A maker of compact cameras needs a miniature stepper motor to drive the reduction gears of a lens. The camera counts steps from its own home sensor, so the motor must take equal steps both ways. It is fitted before the battery and the cover, which then leave it a narrow gap.

The camera is already tooled:
- The motor seats against a wall 0.6 mm thick and centres in its 3.45 mm bore.
- An M1.4 screw stands 5.4 mm from the axis, 13° off the gap's mid-plane. Its seat is 2.6 mm behind the wall face.
- A ledge, 139° round from the screw and starting 4.4 mm from the axis, takes sheet up to 0.35 mm.
- The driven wheel is module 0.15, 20°, and spaced for 18 driving teeth. It lies 0.75 to 1.05 mm in front of the wall's motor side.
- Four AWG 26 leads, 1.1 mm over the insulation, arrive from the ledge's side.

The maker builds small motors by pressing, moulding and coil winding. It has no hob for module 0.15 and no protective-gas furnace.

| Need | Target or limit |
|---|---|
| Step; rate | 18°; 800 steps/s |
| Torque while stepping; holding | 0.23 mN m; 0.35 mN m |
| Supply | two H-bridges, 4.5 V, 0.22 A each, up to 0.5 ohm |
| Duty | half-second moves, a tenth of the time, camera at 50 °C |
| Gap, within 4 mm of the axis | 6.0 mm |
| Reach behind the wall face; in front | 6.0 mm; 1.6 mm |
| Mass without leads | 1.2 g |
| Knock | 500 g |
| Yearly volume | 1,000,000 |
| Works cost | 0.80 dollars |

---

**What the brief comes down to**

Steps of 18° are 20 a turn. Two phases give four full steps per pole pair, so the rotor needs five pole pairs. At 800 steps/s it turns at 2,400 rpm. On the 1.35 mm pitch radius of 18 teeth, 0.35 mN m is 0.26 N. A 1 g motor in a 500 g knock pushes on its mounting with 5 N.

**1. Two ring coils and claws, not wound poles**

A toothed stator with opposed poles needs at least four small coils, each wound round its own pole. Four coils in place of two work against the 0.80 dollar aim. I choose a claw-pole motor: one plain ring coil per phase, with five claws from each side bent into the bore. The phases lie one behind the other, a quarter of the 72° claw pitch apart, which is the 18° step.

The cans are yoke, frame and housing in one. A separate steel sleeve of 0.25 mm would add about 0.2 g and 0.5 mm of width.

**2. A 7 mm can with two flats**

A round can of 6.0 mm would fit the gap. With 0.25 mm walls it leaves at most 0.33 mm of winding depth over the 4.84 mm hub. The same 120 turns would then have about 25 ohms hot and need 5.9 V at full speed.

A 7.0 mm can cut to 5.8 mm across two flats keeps a coil 5.75 mm across, 0.455 mm deep. The flats cut through the wall and leave a window on each side. The windings are open to the air there, 0.125 mm from the battery or cover; whether they need an insulating film is still to be asked of the camera's maker.

**3. Copper and torque**

- Each coil is 1.25 mm wide and has 120 turns of 0.056 mm wire. Length is π × 5.3 × 120 = 2.0 m, which gives 14 ohms at 20 °C and 18.5 at 100 °C.
- Hot, 0.22 A × (18.5 + 0.5) = 4.18 V. Back-EMF at 800 steps/s is 1,257 rad/s × 120 × 1.9 µWb = 0.29 V. The total of 4.47 V leaves 0.03 V for inductance, which has still to be worked out.
- Torque is 5 × 120 × 0.22 A × 1.9 µWb = 0.25 mN m. Less 0.02 for friction, it steps against 0.23. With both phases on it holds √2 × 0.25 = 0.35. The flux is an estimate still to be tested.
- Heat is 2 × 0.22² × 18.5 = 1.8 W during a move. At a tenth of the time I estimate windings at 100 °C and steel at 80 °C. The ten-pole neodymium magnet is therefore a grade good to 120 °C.
- If the camera's program hangs with both bridges on, the heat is at first ten times the mean, and the steel could pass 200 °C, beside the battery. Safety in this fault is missed. Before release the camera's drive must have a cut-off that works without the program, tested with the current left on. Its circuit has still to be worked out with the camera's maker: it must pass half-second moves for a tenth of the time, and stop current that lasts longer or returns too soon. The model doesn't have it.

**4. One bobbin fixes the phase angle**

Two separate halves, clocked at assembly, would turn each degree of error into five electrical degrees. I mould one bobbin round both inner yokes, back to back, so the mould sets the 18°. Two 3.4 mm tabs on each yoke clock its can in 3.42 mm seats. Cans and yokes of both halves are the same pieces turned over, which saves two sets of tools.

The bobbin is PA6, which fills its 0.22 mm flanges on our presses. The pins see solder, so they sit in a separate block of glass-filled PPS. The block slides on to a dovetail of the yokes, and the bobbin's flanges shut it in.

**5. Keeping 0.2 mm of air round the magnet**

The magnet is 3.2 mm across in a 3.6 mm bore. Each bearing has a 3.58 mm pilot that enters this bore directly, so the end plates do not add their own errors. At nominal sizes, offsets of 0.01 at the pilot, 0.015 in the bearing and 0.02 in the magnet's bore still leave 0.155 mm.

The front bearing carries most of the tooth load: 0.28 N × 5.7/4.7 = 0.34 N. It is a bought oil-filled bronze bush. The rear one sees about 0.06 N and is moulded acetal, held captive with play so that nothing squeezes its bore when cold. At 80 °C the acetal takes up the pilot's whole 0.02 mm, so the pilot's size must be reworked. Together, 0.4 N × 0.405 mm × 0.12 gives the 0.02 mN m of friction.

PTFE washers on the shaft leave 0.15 mm of end play without selection.

**6. A front plate shaped by the camera**

The 3.41 mm bush head stands 0.5 mm through the plate and centres the motor in the wall. The plate is 0.3 mm steel: a tongue goes under the ledge, and an ear steps back 2.6 mm to the screw. A slot 1.6 mm wide over a 20° arc lets the tongue be turned in. The ear is 4.1 mm wide, which leaves 0.31 mm of metal at the slot's ends; 4.0 mm would leave 0.26, less than the sheet's thickness.

If the screw takes half the knock, the ear's root sees 2.5 N × 1.9 mm / (4.1 × 0.3²/6) = 77 MPa; DC01 can yield from 140. The whole knock would give 154, and screw and ledge are not opposite each other, so their shares must be calculated.

**7. Pinion without a hob**

The pinion is parted from drawn brass pinion rod. At 3.0 mm over the tips it passes through the camera's bore. It is 0.55 mm wide and covers the driven wheel at both ends of the end play. It is pressed 0.01 mm tight on a plain shaft; a flat or knurl would add an operation.

**8. Leads**

The pins stand 1.1 mm apart, alternately 0.2 mm to either side of the seam. Leads of 1.1 mm would touch in a straight row; staggered, they clear by 0.07 mm at the pins and by 0.02 mm where they run together. Black and blue serve the front coil, white and yellow the rear. There is no strain relief, so the camera must hold the leads; its maker has yet to agree.

**How each piece is made**

- Cans: DC01 steel, 0.25 mm, drawn; star pierced, trimmed, claws raised.
- Inner yokes, 0.3 mm; mounting plate, 0.3 mm; rear plate, 0.2 mm: DC01, stamped.
- All four types of sheet-steel piece get 3 µm of nickel. Cans and yokes are first annealed for an hour at 800 °C in inert gas, which we send out.
- Bobbin, PA6; terminal block, PPS-GF40; rear bearing, acetal: injection moulded. The bearing's bore is reamed.
- Terminal pins: phosphor bronze wire, headed, cut and tinned.
- Shaft: 420 stainless wire, pointed, hardened and centreless ground.
- Pinion: C360 brass, faced, drilled, parted and reamed.
- Bought: magnet, bush, washers, magnet wire, leads.

**Order of assembly**

1. Mould the block round its pins. Set it on the two yokes and mould the bobbin round them.
2. Wind both coils, wrap the ends on the pins and dip them in solder.
3. Push on a can from each end and laser-spot the seam. The spots also catch the yokes.
4. Glue the magnet to the shaft and add the washers.
5. Press the bush into the mounting plate from behind and put the shaft into it. The bush then holds the magnet off the claws.
6. Lower the stator over the rotor, with the bobbin's two pegs in the plate's holes. Weld the plate.
7. Add the rear bearing and rear plate, and weld.
8. Press on the pinion against an anvil under the shaft. A 0.15 mm recess in the punch sets its depth.
9. Solder the leads.

The welded motor is replaced whole; it is not opened for service.

**Check against the brief**

| Target | Verdict |
|---|---|
| 18° step | met by the claw layout, 72°/4; equal steps both ways to be tested |
| 800 steps/s | to be tested; 4.47 of 4.5 V used before inductance |
| 0.23 and 0.35 mN m | not shown: no margin, with flux estimated and inductance left out; both to be worked out, then tested |
| Supply, 0.22 A hot | not shown: 4.18 V at standstill is for nominal wire at an estimated 100 °C; the wire's tolerance must be added, within 19.9 ohms hot at standstill and 18.6 at 800 steps/s, before inductance |
| Duty at 50 °C | to be tested; not fit for continuous current, and safety with a hung program is missed |
| 6.0 mm gap | met when square, 5.88 over the plate's carrier stubs; the slot allows 10° of turn and 3° fills the gap, so a stop or fitting jig is needed |
| 6.0 mm behind, 1.6 in front | met, 5.33 and 1.43 with the shaft at either end of its play |
| Wall, screw, ledge, wheel, leads | met at nominal sizes: head 3.41 in 3.45; slot at 5.4, 2.6 back; tongue 0.3 thick, 5.3 out; teeth always over 0.73 to 1.12; leads on the ledge's side |
| 1.2 g | estimated at 1.0 g; to be weighed |
| 500 g knock | ear's root bears half of it, its true share not shown; slot ends and welds to be tested |
| 1,000,000 a year | served by dies, moulds and ring winding; line rate to be tested |
| 0.80 dollars | not costed, which is due before release; shared cans and yokes, two ring coils and rod pinions serve it |

Weak spots: only about 0.05 mm of each pilot's straight part meets the can's claws, and the bobbin's bore guides the rest. The bush's shoulder behind the plate is 0.085 mm wide. The ear has 0.31 mm of metal at the slot's ends.

design.py (build123d, millimetres) builds the pieces and their assembly, and ends with product, the parts list, where each made piece names the folder of its shop programs. Its other words: bodies: what moves as one, the first standing still; joins: how the copies of a body hold; joints: a tree, each at 0 in the pose drawn; cables: drawn only; order: each copy with the way it comes from, and how far; show: about six seconds of the product at work; stands: false if it is held, hung or bolted down; mounted: what a wall, door or bench holds; part_of: the larger machine; in_place: wound, tied or threaded where it sits; yearly: how many are made in a year; spec: the ratings, loads, sizes and flows of such a product; drives: what moves each axis; tolerances: datums, sizes and fits that matter, by piece.

FILE: design.py
"""Two-phase claw-pole stepper motor, 7 mm, 18 degrees a step, with its pinion, mounting plate and four leads."""
from math import acos, cos, degrees, hypot, pi, radians, sin, sqrt, tan

from build123d import *


# Claws, five on each can and each inner yoke
CLAWS = 5
CLAW_PITCH = 360 / CLAWS
STEP = CLAW_PITCH / 4  # 18 degrees: one full step, and the offset between the phases
BORE_D = 3.6
CLAW_H = 1.7
CLAW_ROOT_W, CLAW_TIP_W = 1.2, 0.4
BEND_R = 0.15
YOKE_CLAW_AT = -STEP / 2  # both halves are alike: turned over about X, the claws stand one step on
CAN_CLAW_AT = STEP / 2 + CLAW_PITCH / 2

# Cans, which are the outer yokes
CAN_D, CAN_H, CAN_T = 7.0, 2.3, 0.25
CAN_CORNER_R = 0.2  # inside, at the floor
FLATS = 5.8  # each flat opens the wall as a window
WINDOW_W, WINDOW_FLARE = 2.9, 0.3  # at the floor, and how much it widens toward the seam; its edges straight
NOTCH_W, NOTCH_H = 4.2, 0.65  # for the terminal block
WIRE_WAY_W, WIRE_WAY_H = 3.6, 0.95
WALL_CUT = 1.15  # how far the notch reaches in from the can's diameter
WELD_SPOT_D, WELD_SPOT_DEEP, WELD_SPOT_AT = 0.7, 0.04, 41
FLOOR_GAP_R = 2.55  # reach of the gaps between the claws

# Inner yokes, moulded into the bobbin back to back
YOKE_T = 0.3
YOKE_TAB_W, TAB_PLAY = 3.4, 0.02  # a tab in each window clocks a can on its yoke
YOKE_D = 6.48  # centres a can
YOKE_GAP_R = 2.4

# Bobbin, one for both phases, and windings
INNER_FLANGE_T, OUTER_FLANGE_T = 0.25, 0.22  # the thinnest webs that the mould fills
FLANGE_D = 5.9
BOBBIN_HUB_D = 4.84  # the hub also fills the gaps between the claws
POCKET_PLAY, POCKET_LEAD_IN = 0.03, 0.08  # play a side round a can's claw; the lead-in also clears its bend
BOBBIN_END_PLAY = 0.03  # so that the cans close on each other, not on the bobbin
BOBBIN_TOP = CAN_H - CAN_T - BOBBIN_END_PLAY
PEG_D, PEG_IN_PLATE = 0.76, 0.25  # two pegs pass through the front can's floor and clock the mounting plate
GATE_D, GATE_DEEP = 0.4, 0.05  # the dimple of a pin gate on each peg
COIL_D, COIL_FROM = 5.75, YOKE_T + INNER_FLANGE_T
COIL_W = BOBBIN_TOP - OUTER_FLANGE_T - COIL_FROM
COIL_RIDGES, COIL_RIPPLE = 10, 0.008  # the turns of the top layer, drawn in pairs
WIRE_D, TURNS, OHMS = 0.056, 120, 14  # IEC 60317 grade 1, 0.065 over the enamel, wound in seven layers; ohms at 20 C
HOT_OHMS = 18.5  # at 100 C

# Terminal block, one across the seam, with four staggered pins
BLOCK_W, BLOCK_T = 4.1, 1.05
BLOCK_FOOT, BLOCK_TOP = 2.7, 3.8  # from the axis
DOVETAIL_W, DOVETAIL_NECK, DOVETAIL_L, DOVETAIL_PLAY = 3.4, 3.0, 0.35, 0.01  # of the yokes, on which the block sits
PIN_D, PIN_OUT, PIN_PITCH, PIN_STAGGER = 0.2, 0.9, 1.1, 0.2
PIN_IN, PIN_HEAD_D, PIN_HEAD_H, PIN_CHAMFER = 0.8, 0.28, 0.1, 0.03  # a head anchors each pin in the block
PIN_YS = (-1.5 * PIN_PITCH, 0.5 * PIN_PITCH)
WRAP_D, WRAP_TURNS, WRAP_PITCH = 0.34, 5, 0.1
WRAP_L = WRAP_TURNS * WRAP_PITCH
WRAP_FROM = 0.15  # stand-off from the block; only the outer three turns go into the solder bath

# Leads: AWG 26, seven strands
STRAND_D = 0.16
BEAD_D, BEAD_L = 0.6, 0.8  # the solder that joins a lead to its pin
LEAD_D = 1.1
LEAD_FROM, LEAD_BOW_AT, LEAD_BOW = 5.9, 9, 0.3  # where the insulation starts, and where and how far it bows
LEAD_PITCH = 1.05  # where the leads lie together
LEAD_TO = 13  # on to the host's driver

# Mounting plate
PLATE_T = 0.3
PLATE_HOLE_D, PLATE_HOLE_R = 0.8, 2.4
PLATE_HOLE_ANGLES = (YOKE_CLAW_AT, YOKE_CLAW_AT - 2 * CLAW_PITCH)
TONGUE_R = 5.3
TONGUE_SIDE_AT, TONGUE_SIDE_OFF = 213, 3.4  # the long edge: its normal, and its distance from the axis
TONGUE_BACK_AT, TONGUE_BACK_OFF = 68, 1.55  # the short edge, likewise
PLATE_CORNER_R, NECK_R = 0.4, 0.5
DIE_ROLL = 0.06  # the cut edges are rounded on the front face
CARRIER_W, CARRIER_STUB = 1.2, 0.04  # a stub on each flat, where the punches of the outline meet
EAR_AT, EAR_W = 13, 4.1  # leaves the sheet's thickness at the slot's ends
EAR_WALL = 4.05  # outer face of the step, from the axis
EAR_STEP = 2.6
EAR_R, EAR_CORNER_R = 6.5, 1.0
SLOT_R, SLOT_W, SLOT_ARC = 5.4, 1.6, 20  # for the host's M1.4 screw; about the axis, so that the tongue can be turned under its ledge

# Rear plate and the two plain bearings
REAR_D, REAR_T = 6.5, 0.2
REAR_HOLE_D, REAR_NOTCH_W = 4.2, 0.8  # two notches key the plate on the bearing
BEARING_BORE, BORE_LEAD_IN = 0.84, 0.12
PILOT_D, PILOT_H = 3.58, 0.5  # each bearing centres itself between the claws
BEARING_H, PILOT_ROOT = REAR_T + PILOT_H, 0.2  # the root of the rear pilot lies under the bends of the claws
BEARING_PLAY = 0.04  # in the rear plate, and round keys and lugs: nothing squeezes its bore
KEY_R, BORE_MOUTH = 2.3, 0.08  # centre of a key's round end; the countersink round the shaft's end
DIMPLES, DIMPLE_D, DIMPLE_R, DIMPLE_DEEP, DIMPLE_AT = 3, 1.1, 1.35, 0.06, 70  # in the rear face; a pin gate lies in each, clear of every fit
LUG_R, LUG_GAPS = 2.5, (1, 3, 4)  # three lugs fill gaps between the can's claws
BUSH_HEAD_D, BUSH_HEAD_H = 3.4, 0.5  # stands through the plate, and centres the motor in its host
BUSH_CROWN_W, BUSH_CROWN_H = 0.3, 0.15
BUSH_PRESS = 0.01
LEAD_IN = 0.05

# Rotor
PINION_BORE, PINION_PRESS = 0.8, 0.01  # the least that a reamed bore holds; the brass under the teeth stays elastic
PINION_BORE_LIMITS, SHAFT_LIMITS = [0, 0.006], [0, 0.004]  # H6 and k5: the largest bore still grips the smallest shaft
SHAFT_D, SHAFT_L, SHAFT_CHAMFER = PINION_BORE + PINION_PRESS, 6.6, 0.08
MAGNET_D, MAGNET_L, MAGNET_BORE = 3.2, 3.3, 0.85  # ten poles, air gap 0.2
GLUE_WELL = 0.15  # a countersink at each end keeps the glue off the washers
WASHER_D, WASHER_BORE, WASHER_T = 1.8, 0.78, 0.075  # they grip the shaft, and leave 0.15 of end play without being chosen
MODULE, TEETH, PRESSURE_ANGLE, BACKLASH = 0.15, 18, 20, 0.01
PINION_D = MODULE * (TEETH + 2)
PINION_W, SHAFT_PROUD = 0.55, 0.15  # a recess of this depth in the press's punch stops on the shaft's end

# Heights, from the rear end of the shaft
REAR_Z = 0.15
SEAM_Z = REAR_Z + REAR_T + CAN_H
PLATE_Z = SEAM_Z + CAN_H
PINION_Z = SHAFT_L - SHAFT_PROUD - PINION_W
MAGNET_Z = SEAM_Z - MAGNET_L / 2

ON_BASE = (Align.CENTER, Align.CENTER, Align.MIN)
OUTWARD = (Align.MIN, Align.CENTER)
CAN_ON_YOKE = Location((0, 0, CAN_H), (180, 0, 0))
# About the seam: the front half of the stator is phase A; the rear half, the same turned over, is phase B
SIDES = (Location(), Location((0, 0, 0), (180, 0, 0)))
BLOCK_SEATS = [side * Location((-BLOCK_TOP, y, PIN_STAGGER), (0, -90, 0)) for side in SIDES for y in PIN_YS]


def polar(r, angle):
    return r * cos(radians(angle)), r * sin(radians(angle))


def bend_section(t, quadrant):
    """A right-angled bend in sheet t, about its centre."""
    knee = t + BEND_R
    with BuildSketch() as bend:
        Circle(knee)
        Circle(BEND_R, mode=Mode.SUBTRACT)
        Rectangle(knee, knee, align=quadrant, mode=Mode.INTERSECT)
    return bend.sketch


def claw_root(t):
    """Distance from the axis at which a claw of sheet t starts to bend."""
    return BORE_D / 2 + t + BEND_R


def claw_opening(t, gap_r, first):
    """The opening that five raised claws leave in a yoke."""
    with BuildSketch() as opening:
        Circle(gap_r)
        with PolarLocations(claw_root(t), CLAWS, first):
            Rectangle(gap_r, CLAW_ROOT_W, align=OUTWARD, mode=Mode.SUBTRACT)
    return opening.sketch


def raised_claw(t):
    """One tapered claw at +X, bent up from a sheet that lies on z = 0."""
    knee, bend = t + BEND_R, bend_section(t, Align.MAX)
    with BuildPart() as claw:
        with BuildSketch(Plane.XZ):
            with Locations((claw_root(t), knee)):
                add(bend)
        extrude(amount=CLAW_ROOT_W / 2, both=True)
        with BuildSketch(Plane.YZ.offset(BORE_D / 2)):
            Polygon((-CLAW_ROOT_W / 2, knee), (CLAW_ROOT_W / 2, knee), (CLAW_TIP_W / 2, CLAW_H), (-CLAW_TIP_W / 2, CLAW_H), align=None)
        extrude(amount=t)
    return claw.part


def floor_opening():
    """The opening in a can's floor, with the seats of the bobbin's pegs."""
    opening = claw_opening(CAN_T, FLOOR_GAP_R, CAN_CLAW_AT)
    with BuildSketch() as floor:
        add(opening)
        with Locations([polar(PLATE_HOLE_R, -angle) for angle in PLATE_HOLE_ANGLES]):
            Circle(PLATE_HOLE_D / 2)
    return floor.sketch


def window_outline():
    """A window from the side, with the seat of the yoke's tab at the rim."""
    foot, top, seat = WINDOW_W / 2, (WINDOW_W + WINDOW_FLARE) / 2, CAN_H - YOKE_T
    with BuildSketch() as window:
        Polygon((-foot, CAN_T), (foot, CAN_T), (top, seat), (-top, seat), align=None)
        with Locations((0, CAN_H)):
            Rectangle(YOKE_TAB_W + TAB_PLAY, 2 * YOKE_T)
    return window.sketch


def notch_outline():
    """The notch for the terminal block and the ends of the winding."""
    with BuildSketch() as notch:
        with Locations((0, CAN_H)):
            RectangleRounded(NOTCH_W, 2 * NOTCH_H, CAN_T / 2)
            RectangleRounded(WIRE_WAY_W, 2 * WIRE_WAY_H, CAN_T / 2)
    return notch.sketch


def drawn_cup(d, corner_r, floor, rim):
    """The outside or the inside of a drawn cup, as a solid."""
    with BuildPart() as cup:
        with Locations((0, 0, floor)):
            Cylinder(d / 2, rim - floor, align=ON_BASE)
        fillet(edges().sort_by(Axis.Z)[0], corner_r)
    return cup.part


def weld_craters():
    """What the two laser spots take out of a can's rim."""
    r = WELD_SPOT_D ** 2 / (8 * WELD_SPOT_DEEP)
    with BuildPart() as craters:
        with Locations([(*polar(CAN_D / 2 + r - WELD_SPOT_DEEP, side * WELD_SPOT_AT), CAN_H) for side in (1, -1)]):
            Sphere(r)
    return craters.part


def make_can():
    """Its floor lies on z = 0."""
    cup = drawn_cup(CAN_D, CAN_CORNER_R + CAN_T, 0, CAN_H)
    room = drawn_cup(CAN_D - 2 * CAN_T, CAN_CORNER_R, CAN_T, CAN_H)
    opening, window, notch, claw = floor_opening(), window_outline(), notch_outline(), raised_claw(CAN_T)
    craters = weld_craters()
    with BuildPart() as can:
        add(cup)
        add(room, mode=Mode.SUBTRACT)
        Box(2 * CAN_D, FLATS, CAN_H, align=ON_BASE, mode=Mode.INTERSECT)
        extrude(Plane.XZ * window, CAN_D / 2, both=True, mode=Mode.SUBTRACT)
        extrude(opening, CAN_T, mode=Mode.SUBTRACT)
        extrude(Plane.YZ.offset(-CAN_D / 2) * notch, WALL_CUT, mode=Mode.SUBTRACT)
        with PolarLocations(0, CLAWS, CAN_CLAW_AT):
            add(claw)
        add(craters, mode=Mode.SUBTRACT)
    return can.part


def dovetail(play=0):
    """The tongue of a yoke that carries the terminal block."""
    end, neck = DOVETAIL_W / 2 + play, DOVETAIL_NECK / 2 + play
    with BuildSketch() as tongue:
        with Locations((-BLOCK_FOOT, 0)):
            Polygon((0, -end), (DOVETAIL_L, -neck), (DOVETAIL_L, neck), (0, end), align=None)
    return tongue.sketch


def yoke_outline():
    tongue = dovetail()
    with BuildSketch() as outline:
        Circle(YOKE_D / 2)
        RectangleRounded(YOKE_TAB_W, FLATS, YOKE_T / 6)
        with Locations((DOVETAIL_L - BLOCK_FOOT, 0)):
            Rectangle(CAN_D, FLATS, align=OUTWARD, mode=Mode.INTERSECT)
        add(tongue)
    return outline.sketch


def make_inner_yoke():
    """Its back lies on z = 0, the seam of the cans."""
    outline, opening, claw = yoke_outline(), claw_opening(YOKE_T, YOKE_GAP_R, YOKE_CLAW_AT), raised_claw(YOKE_T)
    with BuildPart() as yoke:
        extrude(outline, YOKE_T)
        extrude(opening, YOKE_T, mode=Mode.SUBTRACT)
        with PolarLocations(0, CLAWS, YOKE_CLAW_AT):
            add(claw)
    return yoke.part


def bobbin_core():
    """The room in the front half of the bobbin: a bore of ten flats, flush with the yoke's claws, and five pockets for the can's."""
    back, root, tip = BORE_D / 2 + CAN_T + POCKET_PLAY, CLAW_ROOT_W / 2 + POCKET_PLAY, CLAW_TIP_W / 2 + POCKET_PLAY
    knee, top, mouth = CAN_T + BEND_R, CLAW_H + POCKET_PLAY, CAN_T + BOBBIN_END_PLAY
    with BuildPart() as pocket:
        with BuildSketch(Plane.YZ):
            Polygon((-root, mouth), (root, mouth), (root, knee), (tip, top), (-tip, top), (-root, knee), align=None)
        extrude(amount=back)
        with BuildSketch(Plane.XZ):
            Polygon((back, mouth), (back + POCKET_LEAD_IN, mouth), (back, mouth + POCKET_LEAD_IN), align=None)
        extrude(amount=root, both=True)
    with BuildPart() as core:
        with BuildSketch():
            RegularPolygon(BORE_D / 2, CLAWS, major_radius=False, rotation=YOKE_CLAW_AT + CLAW_PITCH / 2)
            RegularPolygon(BORE_D / 2 + POCKET_PLAY, CLAWS, major_radius=False, rotation=YOKE_CLAW_AT, mode=Mode.INTERSECT)
        extrude(amount=BOBBIN_TOP)
        with Locations(CAN_ON_YOKE), PolarLocations(0, CLAWS, CAN_CLAW_AT):
            add(pocket.part)
    return core.part


def make_terminal_pin():
    """It leaves the block at z = 0."""
    with BuildPart() as pin:
        with Locations((0, 0, -PIN_IN)):
            Cylinder(PIN_D / 2, PIN_IN + PIN_OUT, align=ON_BASE)
            Cylinder(PIN_HEAD_D / 2, PIN_HEAD_H, align=ON_BASE)
        chamfer(edges().sort_by(Axis.Z)[-1], PIN_CHAMFER)
    return pin.part


def block_outside():
    """The terminal block, whose two horns go round the dovetail of the yokes; z = 0 is the seam."""
    socket = dovetail(DOVETAIL_PLAY)
    with BuildPart() as block:
        with Locations((-BLOCK_TOP, 0, 0)):
            Box(BLOCK_TOP - BLOCK_FOOT, BLOCK_W, BLOCK_T, align=(*OUTWARD, Align.CENTER))
        with BuildSketch():
            with Locations((-BLOCK_FOOT, 0)):
                Rectangle(DOVETAIL_L, BLOCK_W, align=OUTWARD)
            add(socket, mode=Mode.SUBTRACT)
        extrude(amount=YOKE_T, both=True)
    return block.part


def make_terminal_block():
    """Moulded round its four pins."""
    body, pin = block_outside(), make_terminal_pin()
    with BuildPart() as block:
        add(body)
        with Locations(BLOCK_SEATS):
            add(pin, mode=Mode.SUBTRACT)
    return block.part


def bobbin_outside():
    """Two spools on one hub, and the pegs; z = 0 is the seam."""
    hub = BOBBIN_HUB_D / 2
    with BuildPart() as half:
        with BuildSketch(Plane.XZ):
            Rectangle(hub, BOBBIN_TOP, align=Align.MIN)
            for z, t in ((YOKE_T, INNER_FLANGE_T), (COIL_FROM + COIL_W, OUTER_FLANGE_T)):
                with Locations((0, z)):
                    Rectangle(FLANGE_D / 2, t, align=Align.MIN)
        revolve(axis=Axis.Z)
        Box(2 * CAN_D, FLATS, CAN_H, align=ON_BASE, mode=Mode.INTERSECT)
        with Locations((-BLOCK_FOOT, 0, COIL_FROM)):
            Box(CAN_D, CAN_D, CAN_H, align=(Align.MAX, Align.CENTER, Align.MAX), mode=Mode.SUBTRACT)
    pegs = [polar(PLATE_HOLE_R, angle) for angle in PLATE_HOLE_ANGLES]
    with BuildPart() as spools:
        with Locations(SIDES):
            add(half.part)
        with Locations([(*peg, BOBBIN_TOP) for peg in pegs]):
            Cylinder(PEG_D / 2, CAN_H + PEG_IN_PLATE - BOBBIN_TOP, align=ON_BASE)
        chamfer(edges().group_by(Axis.Z)[-1], LEAD_IN)
        with Locations([(*peg, CAN_H + PEG_IN_PLATE) for peg in pegs]):
            Hole(GATE_D / 2, GATE_DEEP)
    return spools.part


def make_bobbin():
    """Moulded round both inner yokes. The resin runs from spool to spool between the claws, and its flanges shut in the horns of the terminal block."""
    spools, core, yoke = bobbin_outside(), bobbin_core(), make_inner_yoke()
    with BuildPart() as bobbin:
        add(spools)
        with Locations(SIDES):
            add(core, mode=Mode.SUBTRACT)
            add(yoke, mode=Mode.SUBTRACT)
    return bobbin.part


def make_winding():
    """Enamelled wire, wound on the bobbin."""
    hub, halves = BOBBIN_HUB_D / 2, 2 * COIL_RIDGES
    skin = [(COIL_D / 2 - COIL_RIPPLE * (1 - k % 2), COIL_W * k / halves) for k in range(halves + 1)]
    with BuildPart() as winding:
        with BuildSketch(Plane.XZ):
            with BuildLine():
                Spline(skin, tangents=((0, 1), (0, 1)))
                Polyline(skin[-1], (hub, COIL_W), (hub, 0), skin[0])
            make_face()
        revolve(axis=Axis.Z)
    return winding.part


def make_wire_wrap():
    """The end of a winding, wrapped round its pin and tinned."""
    crest, groove = WRAP_D / 2, WRAP_D / 2 - WRAP_PITCH / 4
    with BuildPart() as wrap:
        with BuildSketch(Plane.XZ):
            with BuildLine():
                for k in range(WRAP_TURNS):
                    ThreePointArc((groove, k * WRAP_PITCH), (crest, (k + 0.5) * WRAP_PITCH), (groove, (k + 1) * WRAP_PITCH))
                Polyline((groove, WRAP_L), (PIN_D / 2, WRAP_L), (PIN_D / 2, 0), (groove, 0))
            make_face()
        revolve(axis=Axis.Z)
    return wrap.part


def make_lead_end():
    """The stripped strands of a lead, with the bead of solder over the tip of its pin."""
    pin_tip = PIN_OUT - WRAP_FROM - WRAP_L
    with BuildPart() as end:
        with BuildSketch(Plane.XZ):
            with BuildLine():
                ThreePointArc((WRAP_D / 2, 0), (BEAD_D / 2, BEAD_L / 2), (1.5 * STRAND_D + 0.01, BEAD_L))
                Polyline((1.5 * STRAND_D + 0.01, BEAD_L), (0, BEAD_L), (0, pin_tip), (PIN_D / 2, pin_tip), (PIN_D / 2, 0), (WRAP_D / 2, 0))
            make_face()
        revolve(axis=Axis.Z)
        with BuildSketch(Plane.XY.offset(BEAD_L)):
            Circle(STRAND_D)
            with PolarLocations(STRAND_D, 6):
                Circle(0.47 * STRAND_D)
        extrude(amount=LEAD_FROM - BLOCK_TOP - WRAP_FROM - WRAP_L - BEAD_L)
    return end.part


def plate_face():
    """The flat face of the mounting plate, as far as the first bend."""
    far = 2 * EAR_R
    with BuildSketch() as tongue:
        Circle(TONGUE_R)
        with Locations((0, -FLATS / 4)):
            Rectangle(far, far, align=(Align.MAX, Align.MIN), mode=Mode.INTERSECT)
        with PolarLocations(TONGUE_BACK_OFF, 1, TONGUE_BACK_AT):
            Rectangle(far, far, align=OUTWARD, mode=Mode.SUBTRACT)
    with BuildSketch() as face:
        Circle(CAN_D / 2)
        Rectangle(far, FLATS, mode=Mode.INTERSECT)
        add(tongue.sketch)
        with PolarLocations(TONGUE_SIDE_OFF, 1, TONGUE_SIDE_AT):
            Rectangle(far, far, align=OUTWARD, mode=Mode.SUBTRACT)
        Rectangle(EAR_WALL - PLATE_T - BEND_R, EAR_W, rotation=EAR_AT, align=OUTWARD)
        at_radius = lambda r: [v for v in face.vertices() if abs(hypot(v.X, v.Y) - r) < 0.001]
        fillet([v for v in at_radius(CAN_D / 2) if abs(v.Y) < FLATS / 2 - 0.01 and max(v.X, v.Y) > 0], NECK_R)
        fillet(at_radius(TONGUE_R) + [v for v in at_radius(CAN_D / 2) if abs(v.Y) > FLATS / 2 - 0.01], PLATE_CORNER_R)
        Circle(BUSH_HEAD_D / 2, mode=Mode.SUBTRACT)
        with Locations([polar(PLATE_HOLE_R, angle) for angle in PLATE_HOLE_ANGLES]):
            Circle(PLATE_HOLE_D / 2, mode=Mode.SUBTRACT)
    return face.sketch


def ear_face():
    """The slotted ear beyond the second bend, along X."""
    with BuildSketch() as ear:
        Circle(EAR_R)
        with Locations((EAR_WALL + BEND_R, 0)):
            Rectangle(EAR_R, EAR_W, align=OUTWARD, mode=Mode.INTERSECT)
        fillet(vertices().filter_by_position(Axis.X, SLOT_R, EAR_R - 0.01), EAR_CORNER_R)
        with BuildLine(mode=Mode.PRIVATE) as path:
            CenterArc((0, 0), SLOT_R, -SLOT_ARC / 2, SLOT_ARC)
        SlotArc(path.edge(), SLOT_W, mode=Mode.SUBTRACT)
    return ear.sketch


def carrier_stubs():
    with BuildSketch() as stubs:
        with PolarLocations(FLATS / 2 - DIE_ROLL, 2, 90):
            Rectangle(DIE_ROLL + CARRIER_STUB, CARRIER_W, align=OUTWARD)
    return stubs.sketch


def make_mounting_plate():
    """Its back lies on z = 0; the ear steps down beside the cans."""
    face, ear, stubs, knee = plate_face(), ear_face(), carrier_stubs(), PLATE_T + BEND_R
    first_bend, second_bend = bend_section(PLATE_T, Align.MIN), bend_section(PLATE_T, Align.MAX)
    with BuildPart() as plate:
        extrude(face, PLATE_T)
        with BuildSketch(Plane.XZ.rotated((0, 0, EAR_AT))):
            with Locations((EAR_WALL - knee, -BEND_R)):
                add(first_bend)
            with Locations((EAR_WALL, -BEND_R)):
                Rectangle(PLATE_T, EAR_STEP - knee - BEND_R, align=Align.MAX)
            with Locations((EAR_WALL + BEND_R, knee - EAR_STEP)):
                add(second_bend)
        extrude(amount=EAR_W / 2, both=True)
        extrude(Plane.XY.rotated((0, 0, EAR_AT)).offset(-EAR_STEP) * ear, PLATE_T)
        front = [f for f in faces() if f.normal_at().Z > 0.5] + [faces().filter_by(Axis((0, 0, 0), (*polar(1, EAR_AT), 0))).sort_by(Axis.X)[-1]]
        rims = [e for f in front for e in f.edges()]
        seat = edges().filter_by(GeomType.CIRCLE).filter_by(lambda e: abs(e.radius - BUSH_HEAD_D / 2) < 0.001)
        fillet([e for e in rims if rims.count(e) == 1 and e not in seat], DIE_ROLL)
        extrude(stubs, PLATE_T)
    return plate.part


def rear_plate_face():
    with BuildSketch() as face:
        Circle(REAR_D / 2)
        Rectangle(CAN_D, FLATS, mode=Mode.INTERSECT)
        Circle(REAR_HOLE_D / 2, mode=Mode.SUBTRACT)
        SlotCenterToCenter(2 * PLATE_HOLE_R, REAR_NOTCH_W, mode=Mode.SUBTRACT)
    return face.sketch


def make_rear_plate():
    face = rear_plate_face()
    with BuildPart() as plate:
        extrude(face, REAR_T)
    return plate.part


def make_rear_bearing():
    """Flush in the rear plate, and captive without a press: three lugs bear on the plate, and the keys on the can's floor."""
    with BuildPart() as bearing:
        with BuildSketch():
            Circle((REAR_HOLE_D - BEARING_PLAY) / 2)
            SlotCenterToCenter(2 * KEY_R, REAR_NOTCH_W - BEARING_PLAY)
        extrude(amount=REAR_T)
        Cylinder(PILOT_D / 2, BEARING_H, align=ON_BASE)
        chamfer(edges().sort_by(Axis.Z)[-1], LEAD_IN)
        with Locations((0, 0, REAR_T)):
            Cone(PILOT_D / 2 + PILOT_ROOT, PILOT_D / 2, PILOT_ROOT, align=ON_BASE)
        with BuildSketch(Plane.XY.offset(REAR_T)):
            for gap in LUG_GAPS:
                middle = CAN_CLAW_AT + (gap - 0.5) * CLAW_PITCH
                Polygon((0, 0), *[polar(2 * LUG_R, middle + side * CLAW_PITCH / 2) for side in (-1, 1)], align=None)
            Circle(LUG_R, mode=Mode.INTERSECT)
            with PolarLocations(0, CLAWS, CAN_CLAW_AT):
                Rectangle(CAN_D, CLAW_ROOT_W + BEARING_PLAY, align=OUTWARD, mode=Mode.SUBTRACT)
        extrude(amount=CAN_T)
        with Locations((0, 0, BEARING_H)):
            CounterSinkHole(BEARING_BORE / 2, BEARING_BORE / 2 + BORE_LEAD_IN, counter_sink_angle=90)
        with Locations(Plane.XY.reverse()):
            CounterSinkHole(BEARING_BORE / 2, BEARING_BORE / 2 + BORE_MOUTH, counter_sink_angle=90)
        with PolarLocations(DIMPLE_R, DIMPLES, DIMPLE_AT):
            Cylinder(DIMPLE_D / 2, DIMPLE_DEEP, align=ON_BASE, mode=Mode.SUBTRACT)
    return bearing.part


def make_front_bush():
    """Porous bronze, filled with oil. Its head is pressed through the plate from behind, until the pilot's shoulder bears on z = 0."""
    bore, head, pilot, top = BEARING_BORE / 2, (BUSH_HEAD_D + BUSH_PRESS) / 2, PILOT_D / 2, PLATE_T + BUSH_HEAD_H
    rim, crown = (head, top - BUSH_CROWN_H), (head - BUSH_CROWN_W, top)
    with BuildPart() as bush:
        with BuildSketch(Plane.XZ):
            with BuildLine():
                Polyline(crown, (bore, top), (bore, -PILOT_H), (pilot, -PILOT_H), (pilot, 0), (head, 0), rim)
                TangentArc(crown, rim, tangent=(1, 0))
            make_face()
            for corner, size in zip(vertices().group_by(Axis.Y)[0].sort_by(Axis.X), (BORE_LEAD_IN, LEAD_IN)):
                chamfer(corner, size)
        revolve(axis=Axis.Z)
    return bush.part


def make_shaft():
    with BuildPart() as shaft:
        Cylinder(SHAFT_D / 2, SHAFT_L, align=ON_BASE)
        chamfer(edges().filter_by(GeomType.CIRCLE), SHAFT_CHAMFER)
    return shaft.part


def make_magnet():
    with BuildPart() as magnet:
        Cylinder(MAGNET_D / 2, MAGNET_L, align=ON_BASE)
        chamfer(edges().filter_by(GeomType.CIRCLE), LEAD_IN)
        Hole(MAGNET_BORE / 2)
        chamfer(edges(Select.LAST).filter_by(GeomType.CIRCLE), GLUE_WELL)
    return magnet.part


def make_thrust_washer():
    with BuildPart() as washer:
        Cylinder(WASHER_D / 2, WASHER_T, align=ON_BASE)
        Hole(WASHER_BORE / 2)
    return washer.part


def pinion_outline():
    """Involute teeth, the first at +X."""
    pitch_r, tip_r = MODULE * TEETH / 2, PINION_D / 2
    base_r, root_r = pitch_r * cos(radians(PRESSURE_ANGLE)), pitch_r - 1.25 * MODULE
    involute = lambda angle: tan(angle) - angle
    at_base = (pi * MODULE / 2 - BACKLASH) / (2 * pitch_r) + involute(radians(PRESSURE_ANGLE))
    flank = lambda r, side: polar(r, side * degrees(at_base - involute(acos(base_r / r))))
    radii = [base_r + (tip_r - base_r) * k / 4 for k in range(5)]
    with BuildSketch() as tooth:
        with BuildLine():
            for side in (1, -1):
                Line((0, 0), flank(base_r, side))
                Spline([flank(r, side) for r in radii])
            ThreePointArc(flank(tip_r, 1), (tip_r, 0), flank(tip_r, -1))
        make_face()
    with BuildSketch() as wheel:
        Circle(root_r)
        with PolarLocations(0, TEETH):
            add(tooth.sketch)
    return wheel.sketch


def make_pinion():
    wheel = pinion_outline()
    with BuildPart() as pinion:
        extrude(wheel, PINION_W)
        Hole(PINION_BORE / 2)
        chamfer(edges(Select.LAST).filter_by(GeomType.CIRCLE), LEAD_IN)
    return pinion.part


ON_SEAM = Location((0, 0, SEAM_Z))
HALVES = [ON_SEAM * side for side in SIDES]
PIN_SEATS = [ON_SEAM * seat for seat in BLOCK_SEATS]

if __name__ == "__main__":
    can, yoke, winding = make_can(), make_inner_yoke(), make_winding()
    pin, wrap, lead_end, washer = make_terminal_pin(), make_wire_wrap(), make_lead_end(), make_thrust_washer()
    assembly = Compound(children=[
        Location((0, 0, PLATE_Z)) * make_mounting_plate(),  # Mounting plate-1
        Location((0, 0, PLATE_Z)) * make_front_bush(),  # Front bush-1
        *[half * CAN_ON_YOKE * can for half in HALVES],  # Can
        *[half * yoke for half in HALVES],  # Inner yoke
        ON_SEAM * make_bobbin(),  # Bobbin-1
        *[half * Location((0, 0, COIL_FROM)) * winding for half in HALVES],  # Winding
        ON_SEAM * make_terminal_block(),  # Terminal block-1
        *[seat * pin for seat in PIN_SEATS],  # Terminal pin
        *[seat * Location((0, 0, WRAP_FROM)) * wrap for seat in PIN_SEATS],  # Wire wrap
        *[seat * Location((0, 0, WRAP_FROM + WRAP_L)) * lead_end for seat in PIN_SEATS],  # Lead end
        Location((0, 0, REAR_Z)) * make_rear_plate(),  # Rear plate-1
        Location((0, 0, REAR_Z)) * make_rear_bearing(),  # Rear bearing-1
        Location((0, 0, 0)) * make_shaft(),  # Shaft-1
        Location((0, 0, MAGNET_Z)) * make_magnet(),  # Magnet-1
        *[Location((0, 0, z)) * washer for z in (MAGNET_Z + MAGNET_L, MAGNET_Z - WASHER_T)],  # Thrust washer
        Location((0, 0, PINION_Z)) * make_pinion(),  # Pinion-1
    ])

UP, DOWN, LEFT, RIGHT = [0, 0, 1], [0, 0, -1], [-1, 0, 0], [1, 0, 0]
PHASES, PINS = (1, 2), (1, 2, 3, 4)
VOLTS, AMPS, STEPS_A_SECOND = 4.5, 0.22, 800
FLUX = 1.9e-6  # weber through a winding that counts at the weakest step, with the magnet warm
FRICTION_NM = 0.02e-3  # of both bearings under the pinion's load; an estimate
# With both phases on it holds 1.41 times the torque that it can step against; the supply drives the full current through hot windings at full speed
PULL_OUT_NM = CLAWS * TURNS * AMPS * FLUX
RUNNING_NM, HOLDING_NM = round(PULL_OUT_NM - FRICTION_NM, 5), round(sqrt(2) * PULL_OUT_NM, 5)


def winding_tail(half, y):
    """One end of a winding: through the wire way of the can, and over the block to its wrap."""
    # The start of the wire comes up from the hub along the flange; both ends are drawn from the top layer
    over_block = COIL_FROM + WIRE_D
    way = [(-sqrt((COIL_D / 2) ** 2 - y ** 2), y, over_block), (-BLOCK_TOP, y, over_block),
           (-BLOCK_TOP - WRAP_FROM - WIRE_D, y, PIN_STAGGER + WRAP_D / 2)]
    return {"d": WIRE_D, "finish": "copper", "through": [["stator", list((half * Location(point)).position)] for point in way]}


def lead(seat, colour):
    _, y, z = seat.position
    together = y * LEAD_PITCH / PIN_PITCH
    way = [(-LEAD_FROM, y, z), (-LEAD_BOW_AT, together - LEAD_BOW, z), (-LEAD_TO, together - LEAD_BOW / 2, z)]
    return {"d": LEAD_D, "finish": f"{colour} plastic", "through": [["stator", list(point)] for point in way]}


product = {
    "name": "Miniature claw-pole stepper motor",
    "yearly": 1000000,
    "pieces": {
        # Cans and yokes are annealed after forming, for an hour at 800 C in inert gas; that has no step
        "Mounting plate": {"folder": "mounting_plate", "material": "steel DC01", "finish": "nickel"},
        "Can": {"folder": "can", "material": "steel DC01", "finish": "nickel"},
        "Inner yoke": {"folder": "inner_yoke", "material": "steel DC01", "finish": "nickel"},
        "Rear plate": {"folder": "rear_plate", "material": "steel DC01", "finish": "nickel"},
        "Bobbin": {"folder": "bobbin", "material": "PA6", "finish": "black plastic"},  # steel backs its walls, and it carries no pin
        "Terminal block": {"folder": "terminal_block", "material": "PPS-GF40", "finish": "black plastic"},  # melts at 280 C, and bears the soldering of its pins
        "Terminal pin": {"folder": "terminal_pin", "material": "phosphor bronze", "finish": "tin"},
        "Rear bearing": {"folder": "rear_bearing", "material": "acetal (POM)", "finish": "#5a6670 plastic"},
        "Shaft": {"folder": "shaft", "material": "stainless steel 420", "finish": "stainless steel"},
        "Pinion": {"folder": "pinion", "material": "brass C360", "finish": "brass"},
        # Winding, tails and wraps are one wire, wound here from a bought reel; a lead end is part of its lead; drawn apart
        "Winding": {"bought": f"enamelled copper wire {WIRE_D}, class F, coil of {TURNS} turns, {OHMS} ohm", "material": "copper", "finish": "copper", "grams": 0.04},
        "Wire wrap": {"bought": f"copper wire {WIRE_D}, tinned by dipping", "material": "copper", "finish": "tin", "grams": 0.0002},
        "Lead end": {"bought": "stranded wire AWG 26, stripped end with solder", "material": "copper", "finish": "tin", "grams": 0.003},
        "Front bush": {"bought": f"flanged sintered bush {BEARING_BORE} x {BUSH_HEAD_D} x {PILOT_H + PLATE_T + BUSH_HEAD_H:.1f}, flange {PILOT_D} x {PILOT_H}, sized and oil-filled",
                       "material": "sintered bronze", "finish": "bronze", "grams": 0.08},
        "Magnet": {"bought": f"NdFeB ring magnet N42H, 120 C, {MAGNET_D} x {MAGNET_BORE} x {MAGNET_L}, 10 poles radial", "material": "neodymium", "finish": "dark grey paint", "grams": 0.185},
        "Thrust washer": {"bought": f"PTFE washer {WASHER_BORE} x {WASHER_D} x {WASHER_T}", "material": "PTFE", "finish": "white plastic", "grams": 0.0003},
    },
    "tolerances": {
        "Pinion": {"datums": [[PINION_BORE / 2, 0, PINION_W / 2], [PINION_BORE, 0, 0]],
                   "features": [{"at": [0, 0, PINION_W / 2], "d": PINION_BORE, "size": PINION_BORE_LIMITS}]},
        "Shaft": {"datums": [[SHAFT_D / 2, 0, SHAFT_L / 2]],
                  "features": [{"at": [0, 0, SHAFT_L / 2], "d": SHAFT_D, "size": SHAFT_LIMITS}]},
    },
    "bodies": {"stator": [], "rotor": ["Shaft-1", "Magnet-1", "Thrust washer-1", "Thrust washer-2", "Pinion-1"]},
    "joins": [
        # Pulsed laser spots, not seams; those on the cans' rims go through into the edges of both yokes
        ["Can-1", "Can-2", "weld"], ["Mounting plate-1", "Can-1", "weld"], ["Rear plate-1", "Can-2", "weld"],
        *[[f"Inner yoke-{n}", f"Can-{n}", "weld"] for n in PHASES],
        ["Front bush-1", "Mounting plate-1", "press"],
        *[[f"Inner yoke-{n}", "Bobbin-1", "overmould"] for n in PHASES],
        *[[f"Terminal pin-{k}", "Terminal block-1", "overmould"] for k in PINS], ["Terminal block-1", "Bobbin-1", "overmould"],
        *[[f"Winding-{n}", "Bobbin-1", "linked"] for n in PHASES],
        *[[f"{piece}-{k}", f"Terminal pin-{k}", "solder"] for piece in ("Wire wrap", "Lead end") for k in PINS],
        ["Magnet-1", "Shaft-1", "glue"], ["Pinion-1", "Shaft-1", "press"],
        ["Thrust washer-1", "Shaft-1", "press"], ["Thrust washer-2", "Shaft-1", "press"],
    ],
    "joints": [{"name": "rotor", "type": "hinge", "on": "stator", "moves": "rotor", "at": [0, 0, SEAM_Z], "axis": UP}],
    # Rated is the torque while it steps, at the duty below; peak is what it holds at rest. Both windings drive the magnet; one is named
    "drives": [{"joint": "rotor", "by": ["Winding-1", "Magnet-1"], "rated": RUNNING_NM, "peak": HOLDING_NM, "speed": STEPS_A_SECOND * STEP}],
    # Supply: two H-bridges of the host, 4.5 V, 0.5 ohm at most, limited to 0.22 A a phase; no board, sensor, brake or strain relief on the motor.
    # Duty, as a lens drive: 1.4 W cold and 1.8 W hot, in moves of half a second, a tenth of the time, and no current at rest.
    # The heat leaves through the moulded-in yokes: in a camera at 50 C the windings reach 100 C, and the steel 80 C.
    # Phase A: black lead, pin 1, front winding, pin 2, blue lead. Phase B: white lead, pin 3, rear winding, pin 4, yellow lead.
    # Full steps: A+B+, A-B+, A-B-, A+B-. The host stops it by cutting the current.
    "cables": [
        *[lead(seat, colour) for seat, colour in zip(PIN_SEATS, ("black", "#1c78b8", "white", "#d8d232"))],
        *[winding_tail(half, y) for half in HALVES for y in PIN_YS],
    ],
    "order": [
        {"group": "block", "steps": [
            {"put": [f"Terminal pin-{k}" for k in PINS]},
            {"put": ["Terminal block-1"], "from": RIGHT, "travel": 2},  # injection-moulded round its pins
        ]},
        {"group": "stator", "steps": [
            {"put": ["Inner yoke-2"]},
            {"put": ["Inner yoke-1"], "from": UP, "travel": 4},
            {"put": ["@block"], "from": UP, "travel": 3},
            {"put": ["Bobbin-1"], "in_place": "poured"},  # injection-moulded round yokes and block
            {"put": [f"Winding-{n}" for n in PHASES], "in_place": "wound"},
            {"put": [f"Wire wrap-{k}" for k in PINS], "in_place": "wound"},
            {"put": ["Can-1"], "from": UP, "travel": 4},
            {"put": ["Can-2"], "from": DOWN, "travel": 4},
        ]},
        {"group": "rotor", "steps": [
            {"put": ["Shaft-1"]},
            {"put": ["Magnet-1"], "from": DOWN, "travel": 5},
            {"put": ["Thrust washer-1"], "from": UP, "travel": 3},
            {"put": ["Thrust washer-2"], "from": DOWN, "travel": 2},
        ]},
        # Built face down. The shaft goes into the bush in the open, so that the bush holds the magnet off the claws as the stator goes over it
        {"put": ["Mounting plate-1"]},
        {"put": ["Front bush-1"], "from": DOWN, "travel": 2},
        {"put": ["@rotor"], "from": DOWN, "travel": 3},
        {"put": ["@stator"], "from": DOWN, "travel": 6},
        {"put": ["Rear bearing-1"], "from": DOWN, "travel": 2},
        {"put": ["Rear plate-1"], "from": DOWN, "travel": 2},
        {"put": ["Pinion-1"], "from": UP, "travel": 2},  # an anvil backs the shaft's rear end
        {"put": [f"Lead end-{k}" for k in PINS], "from": LEFT, "travel": 2},
    ],
    "show": [
        *[{"move": {"rotor": k * STEP}, "seconds": 0.4} for k in (1, 2, 3, 4)],  # one electrical cycle, step by step
        {"move": {"rotor": 720}, "seconds": 2.5, "steady": True},
        {"move": {"rotor": 0}, "seconds": 2},
    ],
    "stands": False,
    "mounted": ["Mounting plate-1"],
    "part_of": "camera lens drive",
    "spec": {
        "grams": 1.0,
        "volts": VOLTS,
        "watts": round(2 * AMPS ** 2 * HOT_OHMS, 1),
        "loads": [
            {"joint": "rotor", "newton_metres": HOLDING_NM},  # at rest
            {"on": "Pinion-1", "newtons": round(HOLDING_NM * 2000 / (MODULE * TEETH), 2), "way": [1, 0, 0]},  # at the teeth
            {"on": "Can-2", "newtons": 5, "way": DOWN},  # its own mass in a knock of 500 g
        ],
    },
}
